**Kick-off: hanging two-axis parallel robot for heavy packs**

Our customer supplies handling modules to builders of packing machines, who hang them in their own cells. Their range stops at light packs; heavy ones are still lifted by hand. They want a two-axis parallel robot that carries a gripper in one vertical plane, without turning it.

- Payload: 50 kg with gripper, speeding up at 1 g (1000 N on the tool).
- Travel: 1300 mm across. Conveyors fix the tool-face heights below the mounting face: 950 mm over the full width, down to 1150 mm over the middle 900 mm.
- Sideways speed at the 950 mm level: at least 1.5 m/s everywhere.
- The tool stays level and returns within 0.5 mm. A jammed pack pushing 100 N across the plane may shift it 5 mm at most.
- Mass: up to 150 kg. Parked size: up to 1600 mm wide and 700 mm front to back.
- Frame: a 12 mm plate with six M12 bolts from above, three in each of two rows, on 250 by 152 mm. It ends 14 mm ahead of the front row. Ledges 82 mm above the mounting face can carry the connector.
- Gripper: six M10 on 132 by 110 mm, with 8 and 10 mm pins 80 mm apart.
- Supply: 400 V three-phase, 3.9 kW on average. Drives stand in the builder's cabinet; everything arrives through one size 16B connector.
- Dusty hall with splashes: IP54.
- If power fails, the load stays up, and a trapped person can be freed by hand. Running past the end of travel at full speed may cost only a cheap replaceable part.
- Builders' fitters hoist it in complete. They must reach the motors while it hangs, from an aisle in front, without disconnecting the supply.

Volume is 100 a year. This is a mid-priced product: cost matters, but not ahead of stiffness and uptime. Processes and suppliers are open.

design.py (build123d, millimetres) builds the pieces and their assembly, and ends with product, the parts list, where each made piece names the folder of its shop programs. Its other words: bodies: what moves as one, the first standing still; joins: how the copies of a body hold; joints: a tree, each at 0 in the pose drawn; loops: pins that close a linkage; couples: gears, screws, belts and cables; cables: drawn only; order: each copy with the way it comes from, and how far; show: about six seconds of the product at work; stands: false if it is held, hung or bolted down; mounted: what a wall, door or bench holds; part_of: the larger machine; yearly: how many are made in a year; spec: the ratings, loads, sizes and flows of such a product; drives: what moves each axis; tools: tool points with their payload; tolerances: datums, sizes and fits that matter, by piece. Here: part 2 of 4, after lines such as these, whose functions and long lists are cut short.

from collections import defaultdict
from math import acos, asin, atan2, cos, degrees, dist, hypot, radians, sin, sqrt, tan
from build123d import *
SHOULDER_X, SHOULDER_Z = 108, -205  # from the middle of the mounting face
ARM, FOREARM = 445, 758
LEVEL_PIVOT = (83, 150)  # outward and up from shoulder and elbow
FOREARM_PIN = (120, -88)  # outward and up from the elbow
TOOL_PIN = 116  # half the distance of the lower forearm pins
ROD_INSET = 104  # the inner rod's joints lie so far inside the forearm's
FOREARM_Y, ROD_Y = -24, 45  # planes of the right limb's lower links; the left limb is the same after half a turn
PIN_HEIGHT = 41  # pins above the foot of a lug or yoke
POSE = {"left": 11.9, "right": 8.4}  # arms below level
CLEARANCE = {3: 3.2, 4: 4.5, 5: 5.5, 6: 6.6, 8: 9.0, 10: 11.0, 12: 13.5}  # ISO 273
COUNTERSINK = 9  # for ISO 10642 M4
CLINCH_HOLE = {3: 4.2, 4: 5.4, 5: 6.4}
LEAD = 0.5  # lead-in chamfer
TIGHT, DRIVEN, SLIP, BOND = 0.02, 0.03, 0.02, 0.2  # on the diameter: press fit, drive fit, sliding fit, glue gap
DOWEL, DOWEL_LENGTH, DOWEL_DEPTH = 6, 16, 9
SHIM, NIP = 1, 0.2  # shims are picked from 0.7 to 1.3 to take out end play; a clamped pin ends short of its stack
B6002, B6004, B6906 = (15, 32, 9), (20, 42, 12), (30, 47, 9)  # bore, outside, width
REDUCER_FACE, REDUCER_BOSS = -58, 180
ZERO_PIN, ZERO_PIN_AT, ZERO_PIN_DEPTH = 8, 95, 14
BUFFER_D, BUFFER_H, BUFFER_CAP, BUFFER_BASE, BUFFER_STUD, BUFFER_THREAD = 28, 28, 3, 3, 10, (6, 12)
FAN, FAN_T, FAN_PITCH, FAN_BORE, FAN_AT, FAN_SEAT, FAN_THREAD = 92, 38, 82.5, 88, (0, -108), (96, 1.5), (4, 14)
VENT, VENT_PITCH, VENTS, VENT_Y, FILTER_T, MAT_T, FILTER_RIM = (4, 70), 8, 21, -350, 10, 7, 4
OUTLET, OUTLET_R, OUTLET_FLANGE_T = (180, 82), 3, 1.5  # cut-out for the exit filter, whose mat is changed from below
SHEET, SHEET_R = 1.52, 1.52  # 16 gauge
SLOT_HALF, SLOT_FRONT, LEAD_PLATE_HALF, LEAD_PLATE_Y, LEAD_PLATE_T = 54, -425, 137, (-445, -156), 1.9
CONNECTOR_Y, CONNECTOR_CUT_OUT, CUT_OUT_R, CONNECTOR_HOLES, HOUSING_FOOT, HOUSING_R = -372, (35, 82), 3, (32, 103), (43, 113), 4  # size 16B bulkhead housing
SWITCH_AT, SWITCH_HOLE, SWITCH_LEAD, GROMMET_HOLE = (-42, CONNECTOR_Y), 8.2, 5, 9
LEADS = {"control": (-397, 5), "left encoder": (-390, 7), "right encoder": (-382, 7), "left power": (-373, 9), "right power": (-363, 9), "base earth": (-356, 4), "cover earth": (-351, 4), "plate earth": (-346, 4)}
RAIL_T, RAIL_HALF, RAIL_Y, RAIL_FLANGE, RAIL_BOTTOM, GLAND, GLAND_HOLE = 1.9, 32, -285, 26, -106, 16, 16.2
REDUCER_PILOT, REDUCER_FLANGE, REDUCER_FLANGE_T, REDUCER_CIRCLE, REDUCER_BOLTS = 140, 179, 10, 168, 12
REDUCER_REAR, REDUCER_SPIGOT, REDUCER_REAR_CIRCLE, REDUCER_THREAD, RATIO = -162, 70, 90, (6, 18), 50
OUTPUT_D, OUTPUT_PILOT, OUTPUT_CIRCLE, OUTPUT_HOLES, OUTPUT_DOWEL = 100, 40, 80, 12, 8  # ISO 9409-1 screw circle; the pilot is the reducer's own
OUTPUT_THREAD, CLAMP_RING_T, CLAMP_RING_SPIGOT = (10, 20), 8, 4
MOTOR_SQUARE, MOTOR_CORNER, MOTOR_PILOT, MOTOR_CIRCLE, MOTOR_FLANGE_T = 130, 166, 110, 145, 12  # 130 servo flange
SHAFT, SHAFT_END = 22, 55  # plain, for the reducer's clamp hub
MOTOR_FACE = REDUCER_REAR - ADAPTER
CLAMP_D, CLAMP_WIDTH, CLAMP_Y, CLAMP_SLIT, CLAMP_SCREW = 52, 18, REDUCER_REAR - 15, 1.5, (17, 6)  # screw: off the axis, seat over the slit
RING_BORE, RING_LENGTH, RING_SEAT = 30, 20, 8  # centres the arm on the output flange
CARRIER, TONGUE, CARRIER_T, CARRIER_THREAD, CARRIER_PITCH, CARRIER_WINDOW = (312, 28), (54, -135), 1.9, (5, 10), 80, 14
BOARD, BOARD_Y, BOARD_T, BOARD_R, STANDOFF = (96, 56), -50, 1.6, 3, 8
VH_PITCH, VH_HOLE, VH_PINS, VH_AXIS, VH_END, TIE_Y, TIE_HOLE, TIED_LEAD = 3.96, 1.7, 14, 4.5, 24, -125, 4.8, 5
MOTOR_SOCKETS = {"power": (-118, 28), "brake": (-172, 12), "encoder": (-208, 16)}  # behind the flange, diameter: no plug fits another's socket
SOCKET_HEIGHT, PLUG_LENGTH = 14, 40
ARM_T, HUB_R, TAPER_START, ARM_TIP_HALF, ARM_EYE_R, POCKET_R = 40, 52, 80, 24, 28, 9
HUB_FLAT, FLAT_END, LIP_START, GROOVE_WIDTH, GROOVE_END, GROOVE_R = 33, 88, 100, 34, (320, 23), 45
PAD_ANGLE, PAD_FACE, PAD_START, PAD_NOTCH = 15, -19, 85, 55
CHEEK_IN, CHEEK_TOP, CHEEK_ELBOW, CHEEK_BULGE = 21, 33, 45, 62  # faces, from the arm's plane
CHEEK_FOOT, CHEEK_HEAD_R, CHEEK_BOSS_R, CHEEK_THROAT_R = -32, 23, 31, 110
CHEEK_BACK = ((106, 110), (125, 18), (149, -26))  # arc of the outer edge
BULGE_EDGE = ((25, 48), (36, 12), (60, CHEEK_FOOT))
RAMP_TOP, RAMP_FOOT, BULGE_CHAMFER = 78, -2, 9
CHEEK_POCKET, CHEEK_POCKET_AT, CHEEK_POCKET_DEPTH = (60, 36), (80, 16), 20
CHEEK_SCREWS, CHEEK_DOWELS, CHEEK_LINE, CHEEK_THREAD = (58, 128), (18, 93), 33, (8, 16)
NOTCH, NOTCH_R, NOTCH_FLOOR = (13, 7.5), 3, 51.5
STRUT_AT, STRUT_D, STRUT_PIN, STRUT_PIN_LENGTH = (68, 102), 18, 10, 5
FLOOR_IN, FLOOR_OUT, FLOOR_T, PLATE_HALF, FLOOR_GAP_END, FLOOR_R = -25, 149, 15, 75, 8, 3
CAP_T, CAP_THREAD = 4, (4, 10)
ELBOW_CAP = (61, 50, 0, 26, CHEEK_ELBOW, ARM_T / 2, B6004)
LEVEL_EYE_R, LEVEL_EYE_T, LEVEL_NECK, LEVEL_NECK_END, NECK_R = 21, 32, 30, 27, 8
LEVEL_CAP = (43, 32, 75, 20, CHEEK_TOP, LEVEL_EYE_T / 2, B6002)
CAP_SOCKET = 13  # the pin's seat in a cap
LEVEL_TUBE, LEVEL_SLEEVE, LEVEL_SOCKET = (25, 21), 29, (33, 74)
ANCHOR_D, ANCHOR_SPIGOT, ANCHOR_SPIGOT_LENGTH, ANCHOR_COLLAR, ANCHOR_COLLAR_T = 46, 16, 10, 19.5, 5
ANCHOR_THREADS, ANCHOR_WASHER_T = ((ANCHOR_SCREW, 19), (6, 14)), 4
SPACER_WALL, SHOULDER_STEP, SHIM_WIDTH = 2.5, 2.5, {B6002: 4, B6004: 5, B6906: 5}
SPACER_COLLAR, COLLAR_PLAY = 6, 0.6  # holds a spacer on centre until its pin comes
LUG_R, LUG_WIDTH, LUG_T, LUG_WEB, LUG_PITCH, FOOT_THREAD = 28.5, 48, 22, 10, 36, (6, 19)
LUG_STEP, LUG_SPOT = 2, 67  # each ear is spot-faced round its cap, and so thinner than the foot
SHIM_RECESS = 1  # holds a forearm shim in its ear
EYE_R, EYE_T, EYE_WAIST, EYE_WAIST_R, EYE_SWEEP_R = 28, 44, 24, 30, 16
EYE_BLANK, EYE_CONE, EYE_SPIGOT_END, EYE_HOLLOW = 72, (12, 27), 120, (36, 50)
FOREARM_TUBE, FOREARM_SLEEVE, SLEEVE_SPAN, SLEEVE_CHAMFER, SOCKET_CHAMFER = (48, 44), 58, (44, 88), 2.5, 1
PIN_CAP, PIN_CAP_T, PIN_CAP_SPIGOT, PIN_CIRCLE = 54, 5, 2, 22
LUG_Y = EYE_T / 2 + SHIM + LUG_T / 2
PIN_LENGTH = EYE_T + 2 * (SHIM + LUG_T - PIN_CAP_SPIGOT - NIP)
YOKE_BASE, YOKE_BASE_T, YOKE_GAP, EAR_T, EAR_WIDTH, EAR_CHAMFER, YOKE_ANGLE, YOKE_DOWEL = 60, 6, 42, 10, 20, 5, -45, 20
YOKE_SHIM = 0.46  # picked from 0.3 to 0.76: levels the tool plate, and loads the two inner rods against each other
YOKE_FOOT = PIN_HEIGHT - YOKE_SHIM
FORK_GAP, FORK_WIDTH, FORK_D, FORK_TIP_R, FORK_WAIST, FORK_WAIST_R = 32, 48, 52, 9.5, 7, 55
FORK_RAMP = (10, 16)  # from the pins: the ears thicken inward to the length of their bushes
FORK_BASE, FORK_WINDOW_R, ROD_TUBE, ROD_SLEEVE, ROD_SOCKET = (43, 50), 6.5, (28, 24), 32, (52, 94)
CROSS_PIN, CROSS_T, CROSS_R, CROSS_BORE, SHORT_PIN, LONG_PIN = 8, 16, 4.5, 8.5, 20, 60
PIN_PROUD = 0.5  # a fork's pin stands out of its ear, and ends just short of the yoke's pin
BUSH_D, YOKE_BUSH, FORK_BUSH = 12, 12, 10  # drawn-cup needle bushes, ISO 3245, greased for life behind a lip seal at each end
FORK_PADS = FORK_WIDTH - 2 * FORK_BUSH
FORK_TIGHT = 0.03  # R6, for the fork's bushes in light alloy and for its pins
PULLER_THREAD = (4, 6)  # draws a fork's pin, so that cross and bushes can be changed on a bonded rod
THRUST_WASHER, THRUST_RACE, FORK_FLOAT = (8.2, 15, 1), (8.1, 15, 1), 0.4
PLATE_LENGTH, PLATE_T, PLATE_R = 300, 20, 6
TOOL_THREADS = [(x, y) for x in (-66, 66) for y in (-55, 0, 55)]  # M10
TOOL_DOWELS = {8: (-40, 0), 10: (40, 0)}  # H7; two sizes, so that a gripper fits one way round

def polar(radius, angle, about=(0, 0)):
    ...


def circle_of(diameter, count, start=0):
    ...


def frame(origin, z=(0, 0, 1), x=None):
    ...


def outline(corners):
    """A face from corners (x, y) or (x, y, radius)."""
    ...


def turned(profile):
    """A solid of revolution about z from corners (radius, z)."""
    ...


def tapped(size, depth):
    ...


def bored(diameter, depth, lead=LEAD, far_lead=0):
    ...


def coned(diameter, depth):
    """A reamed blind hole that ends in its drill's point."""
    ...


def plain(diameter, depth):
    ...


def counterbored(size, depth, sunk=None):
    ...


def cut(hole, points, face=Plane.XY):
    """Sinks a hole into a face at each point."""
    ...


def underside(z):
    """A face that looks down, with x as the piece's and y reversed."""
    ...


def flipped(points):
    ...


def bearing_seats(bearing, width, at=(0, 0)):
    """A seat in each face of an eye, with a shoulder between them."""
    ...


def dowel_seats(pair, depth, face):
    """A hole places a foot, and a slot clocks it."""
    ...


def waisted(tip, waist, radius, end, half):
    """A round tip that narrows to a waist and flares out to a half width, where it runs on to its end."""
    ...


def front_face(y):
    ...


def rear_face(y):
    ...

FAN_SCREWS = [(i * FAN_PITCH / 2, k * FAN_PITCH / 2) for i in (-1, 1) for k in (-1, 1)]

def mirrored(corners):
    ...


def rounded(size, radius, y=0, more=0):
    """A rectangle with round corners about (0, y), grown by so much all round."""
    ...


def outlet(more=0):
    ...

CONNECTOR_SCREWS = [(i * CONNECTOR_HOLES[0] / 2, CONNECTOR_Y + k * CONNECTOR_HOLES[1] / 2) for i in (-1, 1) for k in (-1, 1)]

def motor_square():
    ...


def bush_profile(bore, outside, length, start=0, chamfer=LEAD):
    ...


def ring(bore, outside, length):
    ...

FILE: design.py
def make_anchor_washer():
    return turned(bush_profile(CLEARANCE[6], ANCHOR_COLLAR, ANCHOR_WASHER_T))


# ================================================================ upper arm
ARM_DOWEL, *OUTPUT_SCREWS = circle_of(OUTPUT_CIRCLE, OUTPUT_HOLES, 270)
ARM_HOLE = CLEARANCE[OUTPUT_THREAD[0]]
ARM_SCREWS = [at for at in OUTPUT_SCREWS if at[1] < HUB_FLAT - ARM_HOLE]  # eight of the flange's eleven


def arm_half(x):
    return HUB_R + (ARM_TIP_HALF - HUB_R) * (x - TAPER_START) / (ARM - TAPER_START)


def pad_notch():
    on_pad = lambda along: polar(PAD_FACE, 90 - PAD_ANGLE, polar(along, -PAD_ANGLE))
    return outline([(PAD_NOTCH, -HUB_R), (*on_pad(PAD_START), POCKET_R), on_pad(2 * PAD_START), (PAD_NOTCH, -2 * HUB_R)])


def arm_outline():
    with BuildSketch() as sketch:
        Circle(HUB_R)
        with Locations((0, HUB_FLAT)):
            Rectangle(2 * HUB_R, HUB_R, align=(Align.CENTER, Align.MIN), mode=Mode.SUBTRACT)
        add(outline([(0, -HUB_R), (TAPER_START, -HUB_R), (ARM, -ARM_TIP_HALF), (ARM, ARM_TIP_HALF), (LIP_START, arm_half(LIP_START)), (FLAT_END, HUB_FLAT, POCKET_R), (0, HUB_FLAT)]))
        add(pad_notch(), mode=Mode.SUBTRACT)
        with Locations((ARM, 0)):
            Circle(ARM_EYE_R)
        fillet(sketch.vertices().filter_by_position(Axis.X, ARM - ARM_EYE_R, ARM - 1), POCKET_R)
    return sketch.face()


def arm_groove():
    start = FLAT_END - POCKET_R
    return outline([(start, 2 * HUB_R), (start, HUB_FLAT), (*GROOVE_END, GROOVE_R), polar(2 * HUB_R, 45, GROOVE_END)])


def make_upper_arm():
    """Solid, since its twist holds the tool in its plane. Either face bears on the reducer; y points toward the levelling rod."""
    top = Plane.XY.offset(ARM_T / 2)
    with BuildPart() as arm:
        extrude(arm_outline(), ARM_T / 2, both=True)
        extrude(arm_groove(), GROOVE_WIDTH / 2, both=True, mode=Mode.SUBTRACT)
        cut(plain(ARM_HOLE, ARM_T), ARM_SCREWS, top)
        for diameter, at in ((OUTPUT_PILOT, (0, 0)), (OUTPUT_DOWEL, ARM_DOWEL), (ZERO_PIN, (ZERO_PIN_AT, 0))):
            cut(bored(diameter, ARM_T, LEAD, LEAD), [at], top)
        bearing_seats(B6004, ARM_T, (ARM, 0))
    return arm.part


CLAMP_PILOT = (OUTPUT_PILOT - 0.1) / 2
CLAMP_RING_SKIN = [(CLAMP_PILOT - LEAD, -CLAMP_RING_SPIGOT), (CLAMP_PILOT, LEAD - CLAMP_RING_SPIGOT), (CLAMP_PILOT, 0), (OUTPUT_D / 2 - LEAD, 0), (OUTPUT_D / 2, LEAD)]


def make_clamp_ring():
    """Spreads the screws' force over the arm's hub, which it meets on z = 0"""
    rim = [(OUTPUT_D / 2, CLAMP_RING_T - LEAD), (OUTPUT_D / 2 - LEAD, CLAMP_RING_T)]
    top = Plane.XY.offset(CLAMP_RING_T)
    with BuildPart() as part:
        add(turned([(0, -CLAMP_RING_SPIGOT), *CLAMP_RING_SKIN, *rim, (0, CLAMP_RING_T)]))
        cut(bored(RING_BORE, CLAMP_RING_T + CLAMP_RING_SPIGOT, LEAD, LEAD), [(0, 0)], top)
        cut(plain(ARM_HOLE, CLAMP_RING_T), ARM_SCREWS, top)
    return part.part


# ================================================================ elbow bracket
RAMP_R = ((RAMP_TOP - RAMP_FOOT) ** 2 + (CHEEK_BULGE - CHEEK_TOP) ** 2) / (4 * (CHEEK_BULGE - CHEEK_TOP))
LUG_SCREWS = (-LUG_PITCH / 2, LUG_PITCH / 2)
NOTCHES = [FOREARM_PIN[0] + x for x in LUG_SCREWS]


def handed(shape, hand):
    return shape if hand > 0 else shape.mirror(Plane.YZ)


def cheek_outline():
    """x outward and y up from the elbow."""
    head, throat_x = LEVEL_PIVOT, LEVEL_PIVOT[0] - CHEEK_HEAD_R
    reach = CHEEK_THROAT_R + CHEEK_BOSS_R
    centre = (throat_x - CHEEK_THROAT_R, sqrt(reach**2 - (throat_x - CHEEK_THROAT_R) ** 2))
    touch = tuple(v * CHEEK_BOSS_R / reach for v in centre)
    chin = (FLOOR_IN, -sqrt(CHEEK_BOSS_R**2 - FLOOR_IN**2))
    with BuildSketch() as sketch:
        with BuildLine():
            Polyline(chin, (FLOOR_IN, CHEEK_FOOT), (FLOOR_OUT, CHEEK_FOOT), CHEEK_BACK[2])
            ThreePointArc(*CHEEK_BACK[::-1])
            Line(CHEEK_BACK[0], polar(CHEEK_HEAD_R, 0, head))
            CenterArc(head, CHEEK_HEAD_R, 0, 180)
            Line((throat_x, head[1]), (throat_x, centre[1]))
            RadiusArc((throat_x, centre[1]), touch, CHEEK_THROAT_R)
            ThreePointArc(touch, (-CHEEK_BOSS_R, 0), chin)
        make_face()
        fillet(sketch.vertices().sort_by_distance((*chin, 0))[0], POCKET_R)
    return sketch.face()


def cheek_relief():
    """The outer face seen from the side: flat head, S-curve, bulge and chamfer; x is the height and y the depth."""
    middle = ((RAMP_TOP + RAMP_FOOT) / 2, (CHEEK_TOP + CHEEK_BULGE) / 2)
    with BuildLine() as line:
        Line((LEVEL_PIVOT[1] + CHEEK_HEAD_R, CHEEK_TOP), (RAMP_TOP, CHEEK_TOP))
        RadiusArc((RAMP_TOP, CHEEK_TOP), middle, RAMP_R)
        RadiusArc(middle, (RAMP_FOOT, CHEEK_BULGE), -RAMP_R)
        Polyline((RAMP_FOOT, CHEEK_BULGE), (CHEEK_FOOT + BULGE_CHAMFER, CHEEK_BULGE), (CHEEK_FOOT, CHEEK_BULGE - BULGE_CHAMFER))
    return line.wire()


def elbow_land():
    """Where the cheek is cut down to carry the elbow cap."""
    start, _, end = BULGE_EDGE
    with BuildSketch() as land:
        with BuildLine():
            ThreePointArc(*BULGE_EDGE)
            Polyline(end, (end[0] + 8, end[1] - 10), (-2 * CHEEK_BOSS_R, end[1] - 10), (-2 * CHEEK_BOSS_R, RAMP_TOP), (start[0], RAMP_TOP), start)
        make_face()
    return land.face()


def notch_outline(x):
    half, top = NOTCH[0] / 2, CHEEK_FOOT + NOTCH[1]
    return outline([(x - half, CHEEK_FOOT - NOTCH[0]), (x + half, CHEEK_FOOT - NOTCH[0]), (x + half, top, NOTCH_R), (x - half, top, NOTCH_R)])


def cheek_pocket():
    with BuildSketch() as pocket:
        with Locations(CHEEK_POCKET_AT):
            RectangleRounded(*CHEEK_POCKET, POCKET_R)
    return pocket.face()


def cap_screws(cap, about=(0, 0)):
    return [(about[0] + x, about[1] + y) for x, y in circle_of(cap[1], 4, cap[2])]


def cheek(hand):
    """z runs outward from the arm's plane. Hand 1 stands over a lug, and has room for its screws."""
    head = (hand * LEVEL_PIVOT[0], LEVEL_PIVOT[1])
    foot, top = front_face(CHEEK_FOOT), LEVEL_PIVOT[1] + CHEEK_HEAD_R
    with BuildPart() as part:
        extrude(Plane.XY.offset(CHEEK_IN) * handed(cheek_outline(), hand), CHEEK_BULGE - CHEEK_IN, dir=(0, 0, 1))
        with BuildSketch(Plane.YZ):
            with BuildLine():
                add(cheek_relief())
                Polyline((CHEEK_FOOT, CHEEK_BULGE - BULGE_CHAMFER), (CHEEK_FOOT, CHEEK_BULGE + 1), (top, CHEEK_BULGE + 1), (top, CHEEK_TOP))
            make_face()
        extrude(amount=2 * FLOOR_OUT, both=True, mode=Mode.SUBTRACT)
        extrude(Plane.XY.offset(CHEEK_ELBOW) * handed(elbow_land(), hand), CHEEK_BULGE, dir=(0, 0, 1), mode=Mode.SUBTRACT)
        extrude(Plane.XY.offset(CHEEK_IN) * handed(cheek_pocket(), hand), CHEEK_POCKET_DEPTH, dir=(0, 0, 1), mode=Mode.SUBTRACT)
        if hand > 0:
            extrude([Plane.XY.offset(NOTCH_FLOOR) * notch_outline(x) for x in NOTCHES], CHEEK_BULGE, mode=Mode.SUBTRACT)
        for cap, at in ((ELBOW_CAP, (0, 0)), (LEVEL_CAP, head)):
            face = Plane.XY.offset(cap[4])
            cut(bored(cap[3], cap[4] - CHEEK_IN), [at], face)
            cut(tapped(*CAP_THREAD) if cap is ELBOW_CAP else plain(4, cap[4]), cap_screws(cap, at), face)
        cut(bored(STRUT_PIN, STRUT_PIN_LENGTH + 1), flipped([(hand * STRUT_AT[0], STRUT_AT[1])]), underside(CHEEK_IN))
        cut(tapped(*CHEEK_THREAD), [(hand * x, CHEEK_LINE) for x in CHEEK_SCREWS], foot)
        dowel_seats([(hand * x, CHEEK_LINE) for x in CHEEK_DOWELS], DOWEL_DEPTH, foot)
    return part.part


def make_notched_cheek():
    return cheek(1)


def make_plain_cheek():
    return cheek(-1)


STRUT_HALF = [(STRUT_D / 2, CHEEK_IN), ((STRUT_PIN - SLIP) / 2, CHEEK_IN), ((STRUT_PIN - SLIP) / 2, CHEEK_IN + STRUT_PIN_LENGTH - LEAD), ((STRUT_PIN - SLIP) / 2 - LEAD, CHEEK_IN + STRUT_PIN_LENGTH)]


def make_cheek_strut():
    half = [*STRUT_HALF, (0, STRUT_HALF[-1][1])]
    return turned(half + flipped(half)[::-1])


def foot_holes(pin):
    """Screws and dowels of one limb's lug and yoke, for a forearm pin at x = pin."""
    lugs, yoke = [(pin, FOREARM_Y + way * LUG_Y) for way in (-1, 1)], (pin - ROD_INSET, ROD_Y)
    return {
        "lug screws": [(x + step, y) for x, y in lugs for step in LUG_SCREWS],
        "lug dowels": lugs,
        "yoke screws": [polar(way * (YOKE_GAP + EAR_T) / 2, YOKE_ANGLE, yoke) for way in (-1, 1)],
        "yoke dowels": [polar(way * YOKE_DOWEL, YOKE_ANGLE + 90, yoke) for way in (-1, 1)],
    }


FLOOR_HOLES = foot_holes(FOREARM_PIN[0]) | {
    "cheek screws": [(x, way * CHEEK_LINE) for x in CHEEK_SCREWS for way in (-1, 1)],
    "cheek dowels": [(x, way * CHEEK_LINE) for x in CHEEK_DOWELS for way in (-1, 1)],
}
PLATE_HOLES = {kind: points + [(-x, -y) for x, y in points] for kind, points in foot_holes(TOOL_PIN).items()}


def floor_outline():
    half = [(FLOOR_OUT, PLATE_HALF, FLOOR_R), (FLOOR_IN, PLATE_HALF, FLOOR_R), (FLOOR_IN, CHEEK_IN), (FLOOR_GAP_END, CHEEK_IN, POCKET_R)]
    return outline(half + [(corner[0], -corner[1], *corner[2:]) for corner in half[::-1]])


def make_elbow_floor():
    top = Plane.XY.offset(FLOOR_T)
    with BuildPart() as floor:
        extrude(floor_outline(), FLOOR_T)
        cut(plain(CLEARANCE[6], FLOOR_T), FLOOR_HOLES["lug screws"], top)
        cut(counterbored(6, FLOOR_T), FLOOR_HOLES["yoke screws"], top)
        cut(counterbored(8, FLOOR_T), flipped(FLOOR_HOLES["cheek screws"]), underside(0))
        cut(bored(DOWEL - TIGHT, FLOOR_T, LEAD, LEAD), [at for kind in FLOOR_HOLES if "dowels" in kind for at in FLOOR_HOLES[kind]], top)
    return floor.part


def cap_profile(cap):
    """The outside of a pivot cap from its face to the end of its spigot; its flange bears on z = 0."""
    r, spigot, end = cap[0] / 2, (cap[3] - SLIP) / 2, cap[5] + SHIM - cap[4]
    return [(r - 0.3, CAP_T), (r, CAP_T - 0.3), (r, 0), (spigot, 0), (spigot, end + LEAD), (spigot - LEAD, end)]


def countersunk(depth):
    return bored(CLEARANCE[4], depth, (COUNTERSINK - CLEARANCE[4]) / 2)


def pivot_cap(cap):
    profile = cap_profile(cap)
    with BuildPart() as part:
        add(turned([(0, CAP_T), *profile, (0, profile[-1][1])]))
        cut(bored(cap[6][0], CAP_SOCKET), [(0, 0)], underside(profile[-1][1]))
        cut(countersunk(CAP_T), circle_of(cap[1], 4), Plane.XY.offset(CAP_T))
    return part.part


def make_elbow_cap():
    return pivot_cap(ELBOW_CAP)


def make_levelling_cap():
    return pivot_cap(LEVEL_CAP)


def pin_profile(bore, length):
    r, end = (bore - SLIP / 2) / 2, length / 2
    return [(r - 2 * LEAD, -end), (r, 2 * LEAD - end), (r, end - 2 * LEAD), (r - 2 * LEAD, end)]


def pin(bore, length):
    return turned([(0, -length / 2), *pin_profile(bore, length), (0, length / 2)])


ELBOW_PIN, LEVEL_PIN = [(cap[6][0], 2 * (cap[5] + SHIM + CAP_SOCKET - LEAD)) for cap in (ELBOW_CAP, LEVEL_CAP)]


def make_elbow_pin():
    return pin(*ELBOW_PIN)


def make_levelling_pin():
    return pin(*LEVEL_PIN)


def spacer_half(bearing, eye):
    """The sleeve between two inner rings, from an end's bore to the middle of its collar"""
    bore, r, collar, end = (bearing[0] + 0.1) / 2, bearing[0] / 2 + SPACER_WALL, (bearing[1] - COLLAR_PLAY) / 2 - SHOULDER_STEP, eye / 2 - bearing[2]
    return [(bore, end - LEAD), (bore + LEAD, end), (r - LEAD, end), (r, end - LEAD), (r, SPACER_COLLAR / 2), (collar - LEAD, SPACER_COLLAR / 2), (collar, SPACER_COLLAR / 2 - LEAD)]


def spacer(bearing, eye):
    half = spacer_half(bearing, eye)
    return turned(half + flipped(half)[::-1])


def shim(bearing, thickness=SHIM):
    return ring(bearing[0] + 0.1, bearing[0] + SHIM_WIDTH[bearing], thickness)


def make_elbow_spacer():
    return spacer(B6004, ARM_T)


def make_levelling_spacer():
    return spacer(B6002, LEVEL_EYE_T)


def make_forearm_spacer():
    return spacer(B6906, EYE_T)


# ================================================================ rod ends: x along the tube, z along the pivot
# Each link is bonded on a jig whose two pins set its length to 0.05 and its bores parallel.
def along_x(profile):
    return Rot(0, 90, 0) * turned(profile)


def end_face(x):
    return Plane.YZ.offset(x)


def necked(radius, width, length):
    """A round head on a straight neck along x."""
    with BuildSketch() as sketch:
        Circle(radius)
        Rectangle(length, width, align=(Align.MIN, Align.CENTER))
        fillet(sketch.vertices().filter_by_position(Axis.X, 1, radius - 1), NECK_R)
    return sketch.face()


def sleeve_profile(diameter, start, end, chamfer=SOCKET_CHAMFER):
    return [(diameter / 2, start), (diameter / 2, end - chamfer), (diameter / 2 - chamfer, end)]


def make_levelling_eye():
    floor, end = LEVEL_SOCKET
    with BuildPart() as eye:
        extrude(necked(LEVEL_EYE_R, LEVEL_NECK, LEVEL_NECK_END), LEVEL_EYE_T / 2, both=True)
        add(along_x([(0, LEVEL_NECK_END), *sleeve_profile(LEVEL_SLEEVE, LEVEL_NECK_END, end), (0, end)]))
        cut(bored(LEVEL_TUBE[0] + BOND, end - floor), [(0, 0)], end_face(end))
        bearing_seats(B6002, LEVEL_EYE_T)
    return eye.part


EYE_SPIGOT = (FOREARM_TUBE[1] - BOND) / 2
EYE_PROFILE = [(EYE_BLANK / 2, EYE_CONE[0]), (FOREARM_SLEEVE / 2, EYE_CONE[1]), (FOREARM_SLEEVE / 2, SLEEVE_SPAN[0]), *sleeve_profile(2 * EYE_SPIGOT, SLEEVE_SPAN[0], EYE_SPIGOT_END, LEAD)]


def forearm_eye_outline():
    return waisted(EYE_R, EYE_WAIST, EYE_WAIST_R, EYE_SPIGOT_END, FOREARM_SLEEVE / 2 + 2)


def make_forearm_eye():
    sweep_end = LUG_R + EYE_SWEEP_R
    flat = outline([(-EYE_BLANK, EYE_T / 2), (sweep_end, EYE_T / 2, EYE_SWEEP_R), (sweep_end, EYE_BLANK), (-EYE_BLANK, EYE_BLANK)])
    with BuildPart() as eye:
        add(along_x([(0, -EYE_BLANK / 2), (EYE_BLANK / 2, -EYE_BLANK / 2), *EYE_PROFILE, (0, EYE_SPIGOT_END)]))
        extrude(forearm_eye_outline(), EYE_BLANK, both=True, mode=Mode.INTERSECT)
        extrude([Plane.XZ * flat, Plane.XZ * flat.mirror(Plane.XZ)], EYE_BLANK, both=True, mode=Mode.SUBTRACT)
        cut(plain(EYE_HOLLOW[0], EYE_SPIGOT_END - EYE_HOLLOW[1]), [(0, 0)], end_face(EYE_SPIGOT_END))
        bearing_seats(B6906, EYE_T)
    return eye.part


SLEEVE = (FOREARM_TUBE[0] + BOND, FOREARM_SLEEVE, SLEEVE_SPAN[1] - SLEEVE_SPAN[0])


def make_forearm_sleeve():
    return turned(bush_profile(*SLEEVE, chamfer=SLEEVE_CHAMFER))


FORK_PROFILE = [(FORK_D / 2, FORK_BASE[1]), *sleeve_profile(ROD_SLEEVE, FORK_BASE[1], ROD_SOCKET[1])]


def fork_outline():
    return waisted(FORK_TIP_R, FORK_WAIST, FORK_WAIST_R, ROD_SOCKET[1], ROD_SLEEVE / 2 + 3)


def fork_window():
    side = [(FORK_BASE[0], FORK_GAP / 2, FORK_WINDOW_R), (FORK_RAMP[1], FORK_GAP / 2, FORK_WINDOW_R), (FORK_RAMP[0], FORK_PADS / 2), (-FORK_D / 2, FORK_PADS / 2)]
    return outline(side + [(corner[0], -corner[1], *corner[2:]) for corner in side[::-1]])


def make_fork():
    floor, end = ROD_SOCKET
    with BuildPart() as fork:
        add(along_x([(0, -FORK_D / 2), (FORK_D / 2, -FORK_D / 2), *FORK_PROFILE, (0, end)]))
        extrude(fork_outline(), FORK_WIDTH / 2, both=True, mode=Mode.INTERSECT)
        extrude(Plane.XZ * fork_window(), FORK_D, both=True, mode=Mode.SUBTRACT)
        cut(bored(ROD_TUBE[0] + BOND, end - floor), [(0, 0)], end_face(end))
        cut(bored(BUSH_D - FORK_TIGHT, FORK_WIDTH, LEAD, LEAD), [(0, 0)], Plane.XY.offset(FORK_WIDTH / 2))
    return fork.part


# ================================================================ lugs, cardan joints and tool plate
def lug_outline():
    return necked(LUG_R, LUG_WIDTH, PIN_HEIGHT)


LUG_HALF, LUG_GAP = LUG_Y + LUG_T / 2, 2 * LUG_Y - LUG_T
LUG_HOLES = {"screws": [(y, way * LUG_Y) for y in LUG_SCREWS for way in (-1, 1)], "dowels": [(0, way * LUG_Y) for way in (-1, 1)]}
WEB_WAY, WEB_WAY_AT = 14, (CHEEK_SCREWS[1] - FOREARM_PIN[0], -CHEEK_LINE - FOREARM_Y)  # lets a cheek's screw through
SHIM_SEAT = B6906[0] + SHIM_WIDTH[B6906] + 0.1

def make_lug():
    """A clevis, bored in line. Its foot lies at x = PIN_HEIGHT."""
    with BuildPart() as lug:
        extrude(lug_outline(), LUG_HALF + LUG_STEP, both=True)
        for face in (Plane.XY.offset(LUG_HALF + LUG_STEP), underside(-LUG_HALF - LUG_STEP)):
            cut(plain(LUG_SPOT, LUG_STEP), [(0, 0)], face)
        with Locations((PIN_HEIGHT - LUG_WEB, 0, 0)):
            Box(2 * PIN_HEIGHT, 2 * LUG_R, LUG_GAP, align=(Align.MAX, Align.CENTER, Align.CENTER), mode=Mode.SUBTRACT)
        cut(bored(B6906[0], 2 * LUG_HALF, LEAD, LEAD), [(0, 0)], Plane.XY.offset(LUG_HALF))
        Cylinder(SHIM_SEAT / 2, LUG_GAP + 2 * SHIM_RECESS, mode=Mode.SUBTRACT)
        cut(tapped(*FOOT_THREAD), LUG_HOLES["screws"], end_face(PIN_HEIGHT))
        dowel_seats(LUG_HOLES["dowels"], DOWEL_DEPTH, end_face(PIN_HEIGHT))
        cut(plain(WEB_WAY, LUG_WEB), [WEB_WAY_AT], end_face(PIN_HEIGHT))
    return lug.part


def make_forearm_pin():
    with BuildPart() as part:
        add(pin(B6906[0], PIN_LENGTH))
        for face in (Plane.XY.offset(PIN_LENGTH / 2), underside(-PIN_LENGTH / 2)):
            cut(tapped(*CAP_THREAD), circle_of(PIN_CIRCLE, 4), face)
    return part.part


PIN_CAP_PILOT = (B6906[0] - 0.1) / 2
PIN_CAP_PROFILE = [(PIN_CAP / 2 - 1, PIN_CAP_T), (PIN_CAP / 2, PIN_CAP_T - 1), (PIN_CAP / 2, 0), (PIN_CAP_PILOT, 0), (PIN_CAP_PILOT, LEAD - PIN_CAP_SPIGOT), (PIN_CAP_PILOT - LEAD, -PIN_CAP_SPIGOT)]


def make_forearm_cap():
    with BuildPart() as cap:
        add(turned([(0, PIN_CAP_T), *PIN_CAP_PROFILE, (0, -PIN_CAP_SPIGOT)]))
        cut(countersunk(PIN_CAP_T + PIN_CAP_SPIGOT), circle_of(PIN_CIRCLE, 4), Plane.XY.offset(PIN_CAP_T))
    return cap.part


YOKE_HOLES = {kind: [(x, y - ROD_Y) for x, y in foot_holes(ROD_INSET)["yoke " + kind]] for kind in ("screws", "dowels")}


def yoke_outline():
    return outline([(*polar(YOKE_BASE / sqrt(2), 45 + 90 * k), FLOOR_R) for k in range(4)])


def ear_face(distance):
    """A face across the yoke's pin."""
    way = (*polar(1, YOKE_ANGLE), 0)
    return Plane(Vector(way) * distance, x_dir=(0, 0, 1), z_dir=way)


EAR_SIDE = Plane((*polar(EAR_WIDTH / 2, YOKE_ANGLE - 90), 0), x_dir=(*polar(1, YOKE_ANGLE), 0), z_dir=(*polar(1, YOKE_ANGLE - 90), 0))
PIN_LOCKS = [(way * (YOKE_GAP + EAR_T) / 2, 0) for way in (-1, 1)]  # set screws on the yoke's pin


def make_yoke():
    """The cross lies at the origin, and the foot above it."""
    foot, half = Plane.XY.offset(YOKE_FOOT), EAR_WIDTH / 2
    side = [(YOKE_FOOT, half), (EAR_CHAMFER - half, half), (-half, half - EAR_CHAMFER)]
    ear = outline(side + flipped(side)[::-1])
    with BuildPart() as yoke:
        extrude(foot * yoke_outline(), -YOKE_BASE_T)
        extrude([ear_face(start) * ear for start in (YOKE_GAP / 2, -YOKE_GAP / 2 - EAR_T)], EAR_T)
        cut(bored(CROSS_PIN + SLIP, YOKE_GAP + 2 * EAR_T, LEAD, LEAD), [(0, 0)], ear_face(YOKE_GAP / 2 + EAR_T))
        cut(plain(4, half), PIN_LOCKS, EAR_SIDE)
        cut(tapped(*FOOT_THREAD), YOKE_HOLES["screws"], foot)
        dowel_seats(YOKE_HOLES["dowels"], YOKE_BASE_T, foot)
    return yoke.part


def make_yoke_shim():
    with BuildPart() as shim_:
        with BuildSketch():
            add(yoke_outline())
            with Locations(YOKE_HOLES["screws"] + YOKE_HOLES["dowels"]):
                Circle(CLEARANCE[6] / 2, mode=Mode.SUBTRACT)
        extrude(amount=YOKE_SHIM)
    return shim_.part


CROSS_SPANS = (YOKE_GAP - 2 * (THRUST_RACE[2] + THRUST_WASHER[2]), FORK_PADS - 2 * THRUST_WASHER[2] - FORK_FLOAT)
CROSS_ENDS = [Plane((way * CROSS_SPANS[0] / 2, 0, 0), z_dir=(way, 0, 0)) for way in (1, -1)]
CROSS_SIDES = [Plane((0, way * CROSS_SPANS[1] / 2, 0), z_dir=(0, way, 0)) for way in (1, -1)]
PIN_SEAT, PIN_SINK = SHORT_PIN - PIN_PROUD - (FORK_WIDTH - CROSS_SPANS[1]) / 2, 0.4  # a fork's pin stops with its chamfer in the drill's point


def cross_outline():
    x, y, half = CROSS_SPANS[0] / 2, CROSS_SPANS[1] / 2, CROSS_T / 2
    right = [(half, -y), (half, -half, CROSS_R), (x, -half), (x, half), (half, half, CROSS_R), (half, y)]
    return outline(right + mirrored(right))


def make_cross():
    """It turns on the yoke's pin, along x, in two needle bushes; the fork's pins stand in it along y."""
    with BuildPart() as cross:
        extrude(cross_outline(), CROSS_T / 2, both=True)
        cut(plain(CROSS_BORE, CROSS_SPANS[0]), [(0, 0)], CROSS_ENDS[0])
        for end, side in zip(CROSS_ENDS, CROSS_SIDES):
            cut(coned(BUSH_D - TIGHT, YOKE_BUSH), [(0, 0)], end)
            # a pin's seat vents into the bore through its point
            cut(coned(CROSS_PIN - FORK_TIGHT, PIN_SEAT - PIN_SINK), [(0, 0)], side)
    return cross.part


def plate_outline():
    with BuildSketch() as sketch:
        RectangleRounded(PLATE_LENGTH, 2 * PLATE_HALF, PLATE_R)
    return sketch.face()


def make_tool_plate():
    top, face = Plane.XY.offset(PLATE_T), underside(0)
    with BuildPart() as plate:
        extrude(plate_outline(), PLATE_T)
        cut(counterbored(6, PLATE_T), flipped(PLATE_HOLES["lug screws"] + PLATE_HOLES["yoke screws"]), face)
        cut(bored(DOWEL - TIGHT, PLATE_T), PLATE_HOLES["lug dowels"] + PLATE_HOLES["yoke dowels"], top)
        cut(plain(10, PLATE_T), TOOL_THREADS, face)
        for diameter, at in TOOL_DOWELS.items():
            cut(bored(diameter, PLATE_T), [at], face)
    return plate.part


# ================================================================ bought parts
HEADS = {4: (7, 3), 5: (8.5, 4), 6: (10, 5), 8: (13, 6), 10: (16, 8), 12: (18, 10)}  # ISO 4762: head, key


def shank(size, length):
    tip = min(0.12 * size, 0.6)
    return [(size / 2, tip - length), (size / 2 - tip, -length), (0, -length)]


def socketed(profile, key, top, depth):
    with BuildPart() as screw:
        add(turned(profile))
        with BuildSketch(Plane.XY.offset(top)):
            RegularPolygon(key / 2, 6, major_radius=False)
        extrude(amount=-depth, mode=Mode.SUBTRACT)
    return screw.part


def cap_screw(size, length):
    head, key = HEADS[size]
    return socketed([(0, size), (head / 2 - size / 10, size), (head / 2, 0.9 * size), (head / 2, 0), (size / 2, 0), *shank(size, length)], key, size, 0.55 * size)


def countersunk_screw(length):
    return socketed([(0, 0), (COUNTERSINK / 2, 0), (2, 2 - COUNTERSINK / 2), *shank(4, length)], 2.5, 0, 1.8)


def set_screw(size, length):
    return socketed([(0, 0), (size / 2, 0), *shank(size, length)], size / 2, 0, size / 2)


def pan_screw(size, length):
    head, height = {3: (5.6, 2.4), 4: (8, 3.1)}[size]
    with BuildPart() as screw:
        add(turned([(0, height), (head / 2, height, height / 2), (head / 2, 0), (size / 2, 0), *shank(size, length)]))
        with Locations(Pos(0, 0, height), Pos(0, 0, height) * Rot(0, 0, 90)):
            Box(size, size / 5, height, mode=Mode.SUBTRACT)
    return screw.part


def button_screw(length):
    return socketed([(0, 2.2), (1.6, 2.2), (3.45, 0.9), (3.8, 0.3), (3.8, 0), (2, 0), *shank(4, length)], 2.5, 2.2, 1.3)


def flanged_screw(length):
    return socketed([(0, 2.2), (1.6, 2.2), (3.45, 0.8), (4.7, 0.8), (4.7, 0), (2, 0), *shank(4, length)], 2.5, 2.2, 1.3)


def dowel(diameter, length):
    r, tip = diameter / 2, diameter / 10
    return turned([(0, 0), (r - tip, 0), (r, tip), (r, length - tip), (r - tip, length), (0, length)])


def clinch_nut(size):
    body, neck = {4: 7.9, 5: 8.7}[size] / 2, CLINCH_HOLE[size] / 2
    return turned([(size / 2, -0.9), (neck, -0.9), (neck, 0), (body, 0), (body, 2), (size / 2, 2)])


def make_earth_stud():
    return turned([(0, 0), (2.5, 0), (2.5, 11.4), (1.9, 12), (0, 12)])


def make_earth_nut():
    with BuildPart() as nut:
        with BuildSketch():
            RegularPolygon(4, 6, major_radius=False)
            Circle(2.5, mode=Mode.SUBTRACT)
        extrude(amount=4.7)
    return nut.part


TERMINAL_T, TERMINAL_R, TERMINAL_END = 0.8, 2.6, 17


def make_ring_terminal():
    with BuildPart() as terminal:
        with BuildSketch():
            Circle(5)
            Rectangle(16, 5, align=(Align.MIN, Align.CENTER))
            Circle(2.65, mode=Mode.SUBTRACT)
        extrude(amount=TERMINAL_T)
        with Locations(Pos(TERMINAL_END - 4, 0, TERMINAL_R) * Rot(0, 90, 0)):
            Cylinder(TERMINAL_R, 8)
    return terminal.part


TAB_LIFT, TAB_BLADE, TAB_PLUG = 3, (10, 19), (11, 31)


def make_earth_tab():
    """A 6.3 blade, cranked to stand off the sheet."""
    under = [(4, 0), (TAB_BLADE[0] - TAB_LIFT, 0), (TAB_BLADE[0], TAB_LIFT), (TAB_BLADE[1], TAB_LIFT)]
    with BuildPart() as tab:
        add(ring(5.3, 10, TERMINAL_T))
        extrude(Plane.XZ * outline(under + [(x, z + TERMINAL_T) for x, z in under[::-1]]), 6.3 / 2, both=True)
    return tab.part


def make_earth_plug():
    """A crimped receptacle, which latches in the blade"""
    with BuildPart() as plug:
        with Locations((TAB_PLUG[0], 0, TAB_LIFT + TERMINAL_T / 2)):
            Box(TAB_PLUG[1] - TAB_PLUG[0], 7.6, 4.4, align=(Align.MIN, Align.CENTER, Align.CENTER))
        add(make_earth_tab(), mode=Mode.SUBTRACT)
    return plug.part


GLAND_THREAD, GLAND_LENGTH, GLAND_NUT_T = 8, 25, 3


def hexagon(across, bore, start, height):
    with BuildSketch(Plane.XY.offset(start)) as section:
        RegularPolygon(across / 2, 6, major_radius=False)
        Circle(bore / 2, mode=Mode.SUBTRACT)
    return extrude(section.sketch, height, mode=Mode.PRIVATE)


def make_screen_gland():
    """Body, contact spring, seal and cap nut as one"""
    bore, r = LEADS["left power"][1] / 2, GLAND / 2
    with BuildPart() as gland:
        add(turned([(bore, -GLAND_THREAD), (r, -GLAND_THREAD), (r, 8), (r + 1, 8), (r + 1, GLAND_LENGTH, 4), (bore, GLAND_LENGTH)]))
        add([hexagon(19, GLAND - 2, start, height) for start, height in ((0, 4), (8, 10))])
    return gland.part


def make_gland_nut():
    with BuildPart() as nut:
        add(hexagon(19, GLAND, 0, GLAND_NUT_T))
    return nut.part


def race(bearing):
    return bearing[0] + 0.32 * (bearing[1] - bearing[0])


def inner_ring(bearing):
    return ring(bearing[0], race(bearing), bearing[2])


def outer_ring(bearing):
    return ring(race(bearing) + 0.1, bearing[1], bearing[2])


def needle_bush(length):
    """Cup, needles and both seals as one"""
    return turned(bush_profile(CROSS_PIN + SLIP, BUSH_D, length))


def make_fork_pin():
    with BuildPart() as part:
        add(dowel(CROSS_PIN, SHORT_PIN))
        cut(tapped(*PULLER_THREAD), [(0, 0)], Plane.XY.offset(SHORT_PIN))
    return part.part


LINK_AT, LINK_BAR, LINK_HALF, LINK_LENGTH = 18, 9, 17, 40


def make_lifting_eye():
    with BuildPart() as eye:
        add(turned([(0, 27), (8, 27), (11, 24), (11, 0), (5, 0), *shank(10, 17)]))
        cut(plain(LINK_BAR + 0.4, 22), [(0, LINK_AT)], Plane.YZ.offset(11))
    return eye.part


def make_lifting_link():
    """It folds about its straight bar, along x."""
    side = [(LINK_HALF, 0, 6), (LINK_HALF, LINK_LENGTH, LINK_HALF)]
    path = (Plane.XZ * outline(side + mirrored(side))).outer_wire()
    with BuildPart() as link:
        with BuildSketch(Plane(path @ 0, z_dir=path % 0)):
            Circle(LINK_BAR / 2)
        sweep(path=path)
    return link.part


CORE_TOP = BUFFER_H - BUFFER_CAP


def make_buffer():
    """The soft cap, which takes a touch at jogging speed."""
    return turned([(0, CORE_TOP), (BUFFER_D / 2, CORE_TOP), (BUFFER_D / 2, BUFFER_H, BUFFER_CAP / 2), (0, BUFFER_H)])


def make_buffer_core():
    """The honeycomb's cells are left out"""
    return turned([(0, BUFFER_BASE), (BUFFER_D / 2, BUFFER_BASE), (BUFFER_D / 2, CORE_TOP), (0, CORE_TOP)])


def make_buffer_base():
    return turned([(0, BUFFER_BASE), (BUFFER_D / 2, BUFFER_BASE), (BUFFER_D / 2, 0), (BUFFER_THREAD[0] / 2, 0), *shank(BUFFER_THREAD[0], BUFFER_STUD)])


def fan_square():
    with BuildSketch() as square:
        RectangleRounded(FAN, FAN, PLATE_R)
        with Locations(FAN_SCREWS):
            Circle(CLEARANCE[4] / 2, mode=Mode.SUBTRACT)
    return square.face()


def make_fan():
    """It blows toward -z; frame and impeller as one"""
    with BuildPart() as fan:
        extrude(fan_square(), FAN_T)
        cut(plain(FAN_BORE, FAN_T), [(0, 0)], Plane.XY.offset(FAN_T))
        Cylinder(20, FAN_T - 3, align=(Align.CENTER, Align.CENTER, Align.MIN))
        with PolarLocations(0, 2, 45, 180):
            Box(FAN_BORE + 2, 4, 4, align=(Align.CENTER, Align.CENTER, Align.MIN))
        with Locations([Rot(0, 0, k * 360 / 7) * Pos(29, 0, FAN_T / 2) * Rot(55, 0, 0) for k in range(7)]):
            Box(26, 24, 1.5)
    return fan.part


MAT_SEAT = FILTER_T - 1 - MAT_T


def make_inlet_filter():
    """A finger guard, and a rim behind which the mat is tucked from outside."""
    with BuildPart() as guard:
        extrude(fan_square(), FILTER_T)
        add(Pos(0, 0, MAT_SEAT) * make_inlet_mat(), mode=Mode.SUBTRACT)
        cut(plain(FAN_BORE - 2 * FILTER_RIM, FILTER_T), [(0, 0)], Plane.XY.offset(FILTER_T))
        with GridLocations(VENT_PITCH, 0, 9, 1):
            Box(1.5, FAN_BORE - 2, MAT_SEAT, align=(Align.CENTER, Align.CENTER, Align.MIN))
    return guard.part


def make_inlet_mat():
    with BuildPart() as mat:
        Cylinder(FAN_BORE / 2, MAT_T, align=(Align.CENTER, Align.CENTER, Align.MIN))
    return mat.part


# The exit filter's z runs up from the cover's underside.
def make_outlet_mat():
    with BuildPart() as mat:
        extrude(outlet(-FILTER_RIM / 2), MAT_T)
    return mat.part


def make_outlet_filter():
    """A frame that snaps into the floor from outside; slits at the floor's level let water out."""
    with BuildPart() as holder:
        extrude(outlet(FILTER_RIM), -OUTLET_FLANGE_T)
        extrude(outlet(), MAT_T + OUTLET_FLANGE_T)
        extrude(Plane.XY.offset(SHEET) * outlet(0.5), 1.5, taper=18)
        extrude(Plane.XY.offset(MAT_T) * outlet(-FILTER_RIM / 2), -FILTER_T, mode=Mode.SUBTRACT)
        extrude(outlet(-1.5 * FILTER_RIM), FILTER_T, mode=Mode.SUBTRACT)
        with Locations((0, VENT_Y, SHEET)):
            Box(OUTLET[0] + FILTER_RIM, VENT_PITCH, 2, align=(Align.CENTER, Align.CENTER, Align.MIN), mode=Mode.SUBTRACT)
    return holder.part


def make_outlet_grille():
    """It is prised out of the frame to change the mat; its catches are left out"""
    with BuildPart() as grille:
        with BuildSketch():
            add(outlet(-FILTER_RIM / 2))
            with Locations((0, VENT_Y)), GridLocations(VENT_PITCH, 0, VENTS, 1):
                SlotOverall(VENT[1], VENT[0], rotation=90, mode=Mode.SUBTRACT)
        extrude(amount=-OUTLET_FLANGE_T)
    return grille.part


def make_grommet():
    bore, r, top = SWITCH_LEAD / 2, GROMMET_HOLE / 2, LEAD_PLATE_T
    return turned([(bore, -2), (r + 1.5, -2), (r + 1.5, 0), (r, 0), (r, top), (r + 0.7, top), (r - 0.5, top + 2), (bore, top + 2)])


def board_socket(poles):
    """Its pins stand on x, and its plug comes from y."""
    width = poles * VH_PITCH
    with BuildPart() as socket:
        with BuildSketch(Plane.YZ):
            add(outline([(-1, 0), (13.4, 0), (13.4, 1.2), (7.2, 1.2), (7.2, 8.5), (-1, 8.5)]))
        extrude(amount=width / 2, both=True)
        with GridLocations(VH_PITCH, 0, poles, 1):
            Box(1.14, 1.14, 3.5, align=(Align.CENTER, Align.CENTER, Align.MAX))
    return socket.part


def board_plug(poles):
    with BuildPart() as plug:
        with Locations((0, 7.2, 1.2)):
            Box(poles * VH_PITCH, VH_END - 7.2, 7.3, align=(Align.CENTER, Align.MIN, Align.MIN))
        with Locations((0, 4, 8.5)):
            Box(5, 14, 2, align=(Align.CENTER, Align.MIN, Align.MIN))
    return plug.part


LEAD_HEIGHT = STANDOFF + BOARD_T + VH_AXIS  # over the carrier's underside


def make_cable_tie():
    r, neck = TIE_HOLE / 2, LEAD_HEIGHT - TIED_LEAD / 2 - 0.5
    with BuildPart() as tie:
        add(turned([(0, -4), (r - 1, -4), (r + 0.4, 0), (r, 0), (r, CARRIER_T), (5, CARRIER_T), (5, CARRIER_T + 1.5), (2, CARRIER_T + 1.5), (2, neck), (0, neck)]))
        add(frame((0, -2.3, LEAD_HEIGHT), (0, 1, 0)) * ring(TIED_LEAD, TIED_LEAD + 3, 4.6))
    return tie.part


# The reducer's z runs from its output face, toward the arm.
REDUCER_SEAT, REDUCER_BACK = REDUCER_FACE + ARM_T / 2, REDUCER_REAR + ARM_T / 2
REDUCER_THREADS = [(at, REDUCER_BACK, REDUCER_BACK + 18) for at in circle_of(REDUCER_REAR_CIRCLE, 4, 45)]
OUTPUT_THREADS = [(at, 0, -OUTPUT_THREAD[1]) for at in OUTPUT_SCREWS]
CLAMP_Z, CLAMP_REACH = CLAMP_Y + ARM_T / 2, 16


def make_reducer_housing():
    pilot, flange, spigot, rim = (REDUCER_PILOT - SLIP) / 2, REDUCER_FLANGE / 2, (REDUCER_SPIGOT - SLIP) / 2, OUTPUT_D / 2 + 0.05
    under = REDUCER_SEAT - REDUCER_FLANGE_T
    skin = [(rim, -8), (pilot - 1, -8), (pilot, -9), (pilot, REDUCER_SEAT), (flange, REDUCER_SEAT), (flange, under), (73, under), (73, -110), (64, -119), (64, REDUCER_BACK), (spigot, REDUCER_BACK), (spigot, REDUCER_BACK - 3.5), (spigot - LEAD, REDUCER_BACK - 4)]
    inside = [(15.05, REDUCER_BACK - 4), (15.05, -125), (25.05, -125), (25.05, -100), (60.05, -100), (60.05, -20), (rim, -20)]
    with BuildPart() as housing:
        add(turned(skin + inside))
        cut(plain(CLEARANCE[6], REDUCER_FLANGE_T), circle_of(REDUCER_CIRCLE, REDUCER_BOLTS, 15), Plane.XY.offset(REDUCER_SEAT))
        cut(plain(8, 18), [at for at, *_ in REDUCER_THREADS], underside(REDUCER_BACK))
    return housing.part


def make_reducer_output():
    """Flange and planet carrier; the teeth are left out"""
    with BuildPart() as output:
        add(turned([(0, 0), (OUTPUT_D / 2, 0), (OUTPUT_D / 2, -20.1), (60, -20.1), (60, -99.9), (12.05, -99.9), (12.05, -45), (0, -45)]))
        cut(bored(OUTPUT_PILOT, RING_SEAT), [(0, 0)])
        cut(plain(*OUTPUT_THREAD), OUTPUT_SCREWS)
        cut(plain(OUTPUT_DOWEL - TIGHT, 10), [ARM_DOWEL])
    return output.part


def make_reducer_input():
    """A hollow shaft, whose slit collar one screw draws tight on the motor's shaft."""
    near, end, (off, seat) = CLAMP_Z + CLAMP_WIDTH / 2, CLAMP_Z - CLAMP_WIDTH / 2, CLAMP_SCREW
    with BuildPart() as shaft:
        add(turned([(0, -46), (12, -46), (12, -101), (25, -101), (25, -124.9), (15, -124.9), (15, near), (CLAMP_D / 2, near), (CLAMP_D / 2, end), (0, end)]))
        cut(bored(SHAFT + SLIP, MOTOR_FACE + SHAFT_END + ARM_T / 2 + 2 - end), [(0, 0)], underside(end))
        with Locations((0, 0, end)):
            Box(CLAMP_SLIT, CLAMP_D, CLAMP_WIDTH + 15, align=(Align.CENTER, Align.MIN, Align.MIN), mode=Mode.SUBTRACT)
        cut(counterbored(6, CLAMP_D / 2, CLAMP_D / 2 - seat), [(off, CLAMP_Z)], Plane.YZ.offset(CLAMP_D / 2))
        cut(plain(6, CLAMP_D / 2), [(off, CLAMP_Z)], Plane.YZ)
    return shaft.part


# The servo's z runs from its flange, toward the shaft; its sockets point along y.
FRAME_END, CAP_END, WINDING, BRAKE, ENCODER = -190, -226, (-128, -24), (-184, -158), (-216, -192)
FRONT_BEARING, REAR_BEARING = ((25, 52, 15), -17), ((20, 47, 14), -150)
SEAL_CORD, SEAL_GROOVE = 2, (106.8, 1.8, 4.5)  # O-ring in the pilot: groove's diameter and edges


def motor_section():
    with BuildSketch() as section:
        Rectangle(MOTOR_SQUARE, MOTOR_SQUARE)
        Rectangle(MOTOR_CIRCLE - 18, MOTOR_CIRCLE - 18, rotation=45, mode=Mode.INTERSECT)
    return section.face()


def motor_socket(name):
    z, diameter = MOTOR_SOCKETS[name]
    with BuildPart() as socket:
        with Locations(frame((0, MOTOR_SQUARE / 2, z), (0, 1, 0), (1, 0, 0))):
            Box(diameter + 8, diameter + 8, 4, align=(Align.CENTER, Align.CENTER, Align.MIN))
            Cylinder(diameter / 2, SOCKET_HEIGHT, align=(Align.CENTER, Align.CENTER, Align.MIN))
            with Locations((0, 0, SOCKET_HEIGHT)):
                Cylinder(diameter / 2 - 3, 6, align=(Align.CENTER, Align.CENTER, Align.MAX), mode=Mode.SUBTRACT)
                Box(diameter / 2 - 1.5, 2.2, 6, align=(Align.MIN, Align.CENTER, Align.MAX), mode=Mode.SUBTRACT)
    return socket.part


def make_servo_frame():
    pilot, (root, near, far) = (MOTOR_PILOT - SLIP) / 2, SEAL_GROOVE
    room = [(0, 7), (13, 7), (13, -2), (26, -2), (26, -20), (59, -20), (59, -134), (23.5, -134), (23.5, -150), (56, -150), (56, FRAME_END), (0, FRAME_END)]
    with BuildPart() as housing:
        extrude(motor_square(), -MOTOR_FLANGE_T)
        extrude(motor_section(), FRAME_END)
        add(turned([(0, 0), (pilot, 0), (pilot, near), (root / 2, near), (root / 2, far), (pilot, far), (pilot, 5.5), (pilot - LEAD, 6), (0, 6)]))
        add(turned(room), mode=Mode.SUBTRACT)
        add([motor_socket("power"), motor_socket("brake")])
        cut(plain(CLEARANCE[8], MOTOR_FLANGE_T), circle_of(MOTOR_CIRCLE, 4, 45))
    return housing.part


def make_servo_stator():
    low, high = WINDING
    return turned([(40, low), (54, low, 4), (54, low + 14), (59, low + 14), (59, high - 14), (54, high - 14), (54, high, 4), (40, high), (40, high - 14), (35.5, high - 14), (35.5, low + 14), (40, low + 14)])


def make_servo_rotor():
    """Shaft, magnets, brake disc, and the encoder's hub with its central bolt."""
    low, high = WINDING
    profile = [(0, SHAFT_END), (SHAFT / 2 - LEAD, SHAFT_END), (SHAFT / 2, SHAFT_END - LEAD), (SHAFT / 2, 8), (12.5, 8), (12.5, -17), (16, -17), (16, high - 14), (35, high - 14), (35, low + 14), (13, low + 14), (13, -136), (10, -136)]
    profile += [(10, -153), (45, -153), (45, BRAKE[1] + 0.2), (10, BRAKE[1] + 0.2), (10, FRAME_END), (5, FRAME_END), (5, ENCODER[0] - 0.5), (4.25, ENCODER[0] - 0.5), (4.25, ENCODER[0] - 5), (0, ENCODER[0] - 5)]
    with BuildPart() as rotor:
        add(turned(profile))
    return rotor.part


def make_servo_brake():
    return turned([(16, BRAKE[1]), (56, BRAKE[1]), (56, FRAME_END), (29, FRAME_END), (29, BRAKE[0]), (16, BRAKE[0])])


def make_servo_encoder():
    return turned([(5.05, ENCODER[1]), (29, ENCODER[1]), (29, FRAME_END), (33, FRAME_END), (33, ENCODER[1] - 2), (29, ENCODER[1] - 2), (29, ENCODER[0], 2), (5.05, ENCODER[0])])


def make_servo_end_cap():
    with BuildPart() as cap:
        extrude(Plane.XY.offset(FRAME_END) * motor_section(), CAP_END - FRAME_END)
        chamfer(cap.faces().sort_by(Axis.Z)[0].edges(), 3)
        cut(plain(112, FRAME_END - CAP_END - 3), [(0, 0)], Plane.XY.offset(FRAME_END))
        add(motor_socket("encoder"))
    return cap.part


def make_pilot_seal():
    with BuildPart() as seal:
        Torus((SEAL_GROOVE[0] + SEAL_CORD) / 2, SEAL_CORD / 2)
    return seal.part


def motor_plug(diameter):
    """A keyed plug with a coupling nut; its mouth is at z = 0."""
    r, reach = diameter / 2, SOCKET_HEIGHT - 4
    with BuildPart() as plug:
        add(turned([(r, 0), (r + 4, 0), (r + 4, 14), (r + 1, 16), (r + 1, PLUG_LENGTH - 10), (r - 2, PLUG_LENGTH), (0, PLUG_LENGTH), (0, reach - 5), (r - 3.1, reach - 5), (r - 3.1, reach), (r, reach)]))
        with Locations((0, 0, reach)):
            Box(r - 1.7, 2, 5, align=(Align.MIN, Align.CENTER, Align.MAX))
    return plug.part


# The connector's z runs up from the boot's flange.
HOUSING, HOUSING_ROOM, HOOD, HOOD_BREAK, HOOD_TOP, GLAND_TOP = (42, 93, 26), 8, (42, 93), 45, 88, 109
HOOD_PANEL, HOOD_RIBS, HOOD_PIN, LEVER_PIVOT, LEVER_T = (32, 1), (-28, 28), (30, 33), (28, 15), 6


def make_connector_housing():
    with BuildPart() as housing:
        extrude(rounded(HOUSING_FOOT, HOUSING_R), 4)
        extrude(rounded(HOUSING[:2], HOUSING_R), HOUSING[2])
        # the levers' riveted pivots
        reach = HOUSING[0] / 2 + LEVER_T
        pivot = turned([(0, 0), (2.5, 0), (2.5, reach), (4.5, reach), (3.5, reach + 1.5), (0, reach + 1.5)])
        add([frame((0, k * LEVER_PIVOT[0], LEVER_PIVOT[1]), (i, 0, 0)) * pivot for i in (-1, 1) for k in (-1, 1)])
        extrude(rounded(CONNECTOR_CUT_OUT, CUT_OUT_R), HOUSING_ROOM, mode=Mode.SUBTRACT)
        cut(plain(CLEARANCE[4], 4), [(x, y - CONNECTOR_Y) for x, y in CONNECTOR_SCREWS], Plane.XY.offset(4))
    return housing.part


def make_connector_hood():
    width, length = HOOD
    with BuildPart() as hood:
        levels = ((HOUSING[2], width, length), (HOUSING[2] + 5, width, length), (HOOD_BREAK, width, length - 14), (HOOD_TOP, width - 1, length - 14))
        loft([Plane.XY.offset(z) * outline([(i * w / 2, k * l / 2, 5) for i, k in ((-1, -1), (1, -1), (1, 1), (-1, 1))]) for z, w, l in levels], ruled=True)
        # a raised panel on each end, and two ribs on each side
        end, height = length / 2 - 7, HOOD_TOP - HOOD_BREAK - 4
        panel = rounded((HOOD_PANEL[0], height), 3, (HOOD_BREAK + HOOD_TOP) / 2)
        for face in (front_face(-end), rear_face(end)):
            extrude(face * panel, HOOD_PANEL[1], taper=30)
        for y in HOOD_RIBS:
            extrude(Plane.YZ.shift_origin((0, y, 0)) * rounded((4, height), 1.5, (HOOD_BREAK + HOOD_TOP) / 2), width / 2 + 1, both=True)
        with Locations([Pos(0, way * HOOD_PIN[0], HOOD_PIN[1]) * Rot(0, 90, 0) for way in (-1, 1)]):
            Cylinder(2.5, width + 2 * LEVER_T)
    return hood.part


def make_connector_lever():
    """One of the two locking levers, which hook over the hood's pins."""
    inside, bar = HOUSING[0] / 2, HOUSING[1] / 2 + 17
    with BuildPart() as lever:
        with BuildSketch(Plane.YZ.offset(inside), Plane.YZ.offset(-inside - LEVER_T)):
            add(outline([(20, 8, 5), (bar + 4, 12, 3), (bar + 4, 22, 3), (42, 28), (38, 39, 2), (22, 39, 4)]))
            with Locations(HOOD_PIN, LEVER_PIVOT):
                Circle(2.5, mode=Mode.SUBTRACT)
        extrude(amount=LEVER_T)
        with Locations(Pos(0, bar, 17) * Rot(0, 90, 0)):
            Cylinder(3.5, 2 * inside)
    return lever.part


def make_connector_gland():
    with BuildPart() as gland:
        add(turned([(9, 0), (18, 0), (18, GLAND_TOP - HOOD_TOP, 5), (9, GLAND_TOP - HOOD_TOP)]))
        add([hexagon(40, 24, start, height) for start, height in ((0, 5), (10, 6))])
    return gland.part


def make_release_switch():
    return turned([(0, 24), (5.5, 24, 1), (5.5, 0), (4, 0), (4, -8), (0, -8)])


def make_switch_nut():
    with BuildPart() as nut:
        with BuildSketch():
            RegularPolygon(5, 6, major_radius=False)
            Circle(4, mode=Mode.SUBTRACT)
        extrude(amount=3)
    return nut.part


# ================================================================ where the copies stand
SIDES = {"left": -1, "right": 1}
X, Y, Z = Vector(1, 0, 0), Vector(0, 1, 0), Vector(0, 0, 1)
PLACES, BODIES = defaultdict(list), defaultdict(list)
JOINS, ORDER, JOINTS, LOOPS, COUPLES, DRIVES, CABLES = [], [], [], [], [], [], []


def elbow_at(side):
    """From the middle of the mounting face."""
    return Vector(SIDES[side] * (SHOULDER_X + ARM * cos(radians(POSE[side]))), 0, SHOULDER_Z - ARM * sin(radians(POSE[side])))


def tool_at():
    """The middle between the lower forearm pins, from the middle of the mounting face."""
    a, b = [elbow_at(side) + Vector(way * (FOREARM_PIN[0] - TOOL_PIN), 0, FOREARM_PIN[1]) for side, way in SIDES.items()]
    return (a + b) / 2 + Y.cross(b - a).normalized() * sqrt(FOREARM**2 - (b - a).length ** 2 / 4)


CEILING = PIN_HEIGHT + PLATE_T - tool_at().Z  # the tool face lies at z = 0
HANG, TOOL = Pos(0, 0, CEILING), tool_at() + Z * CEILING
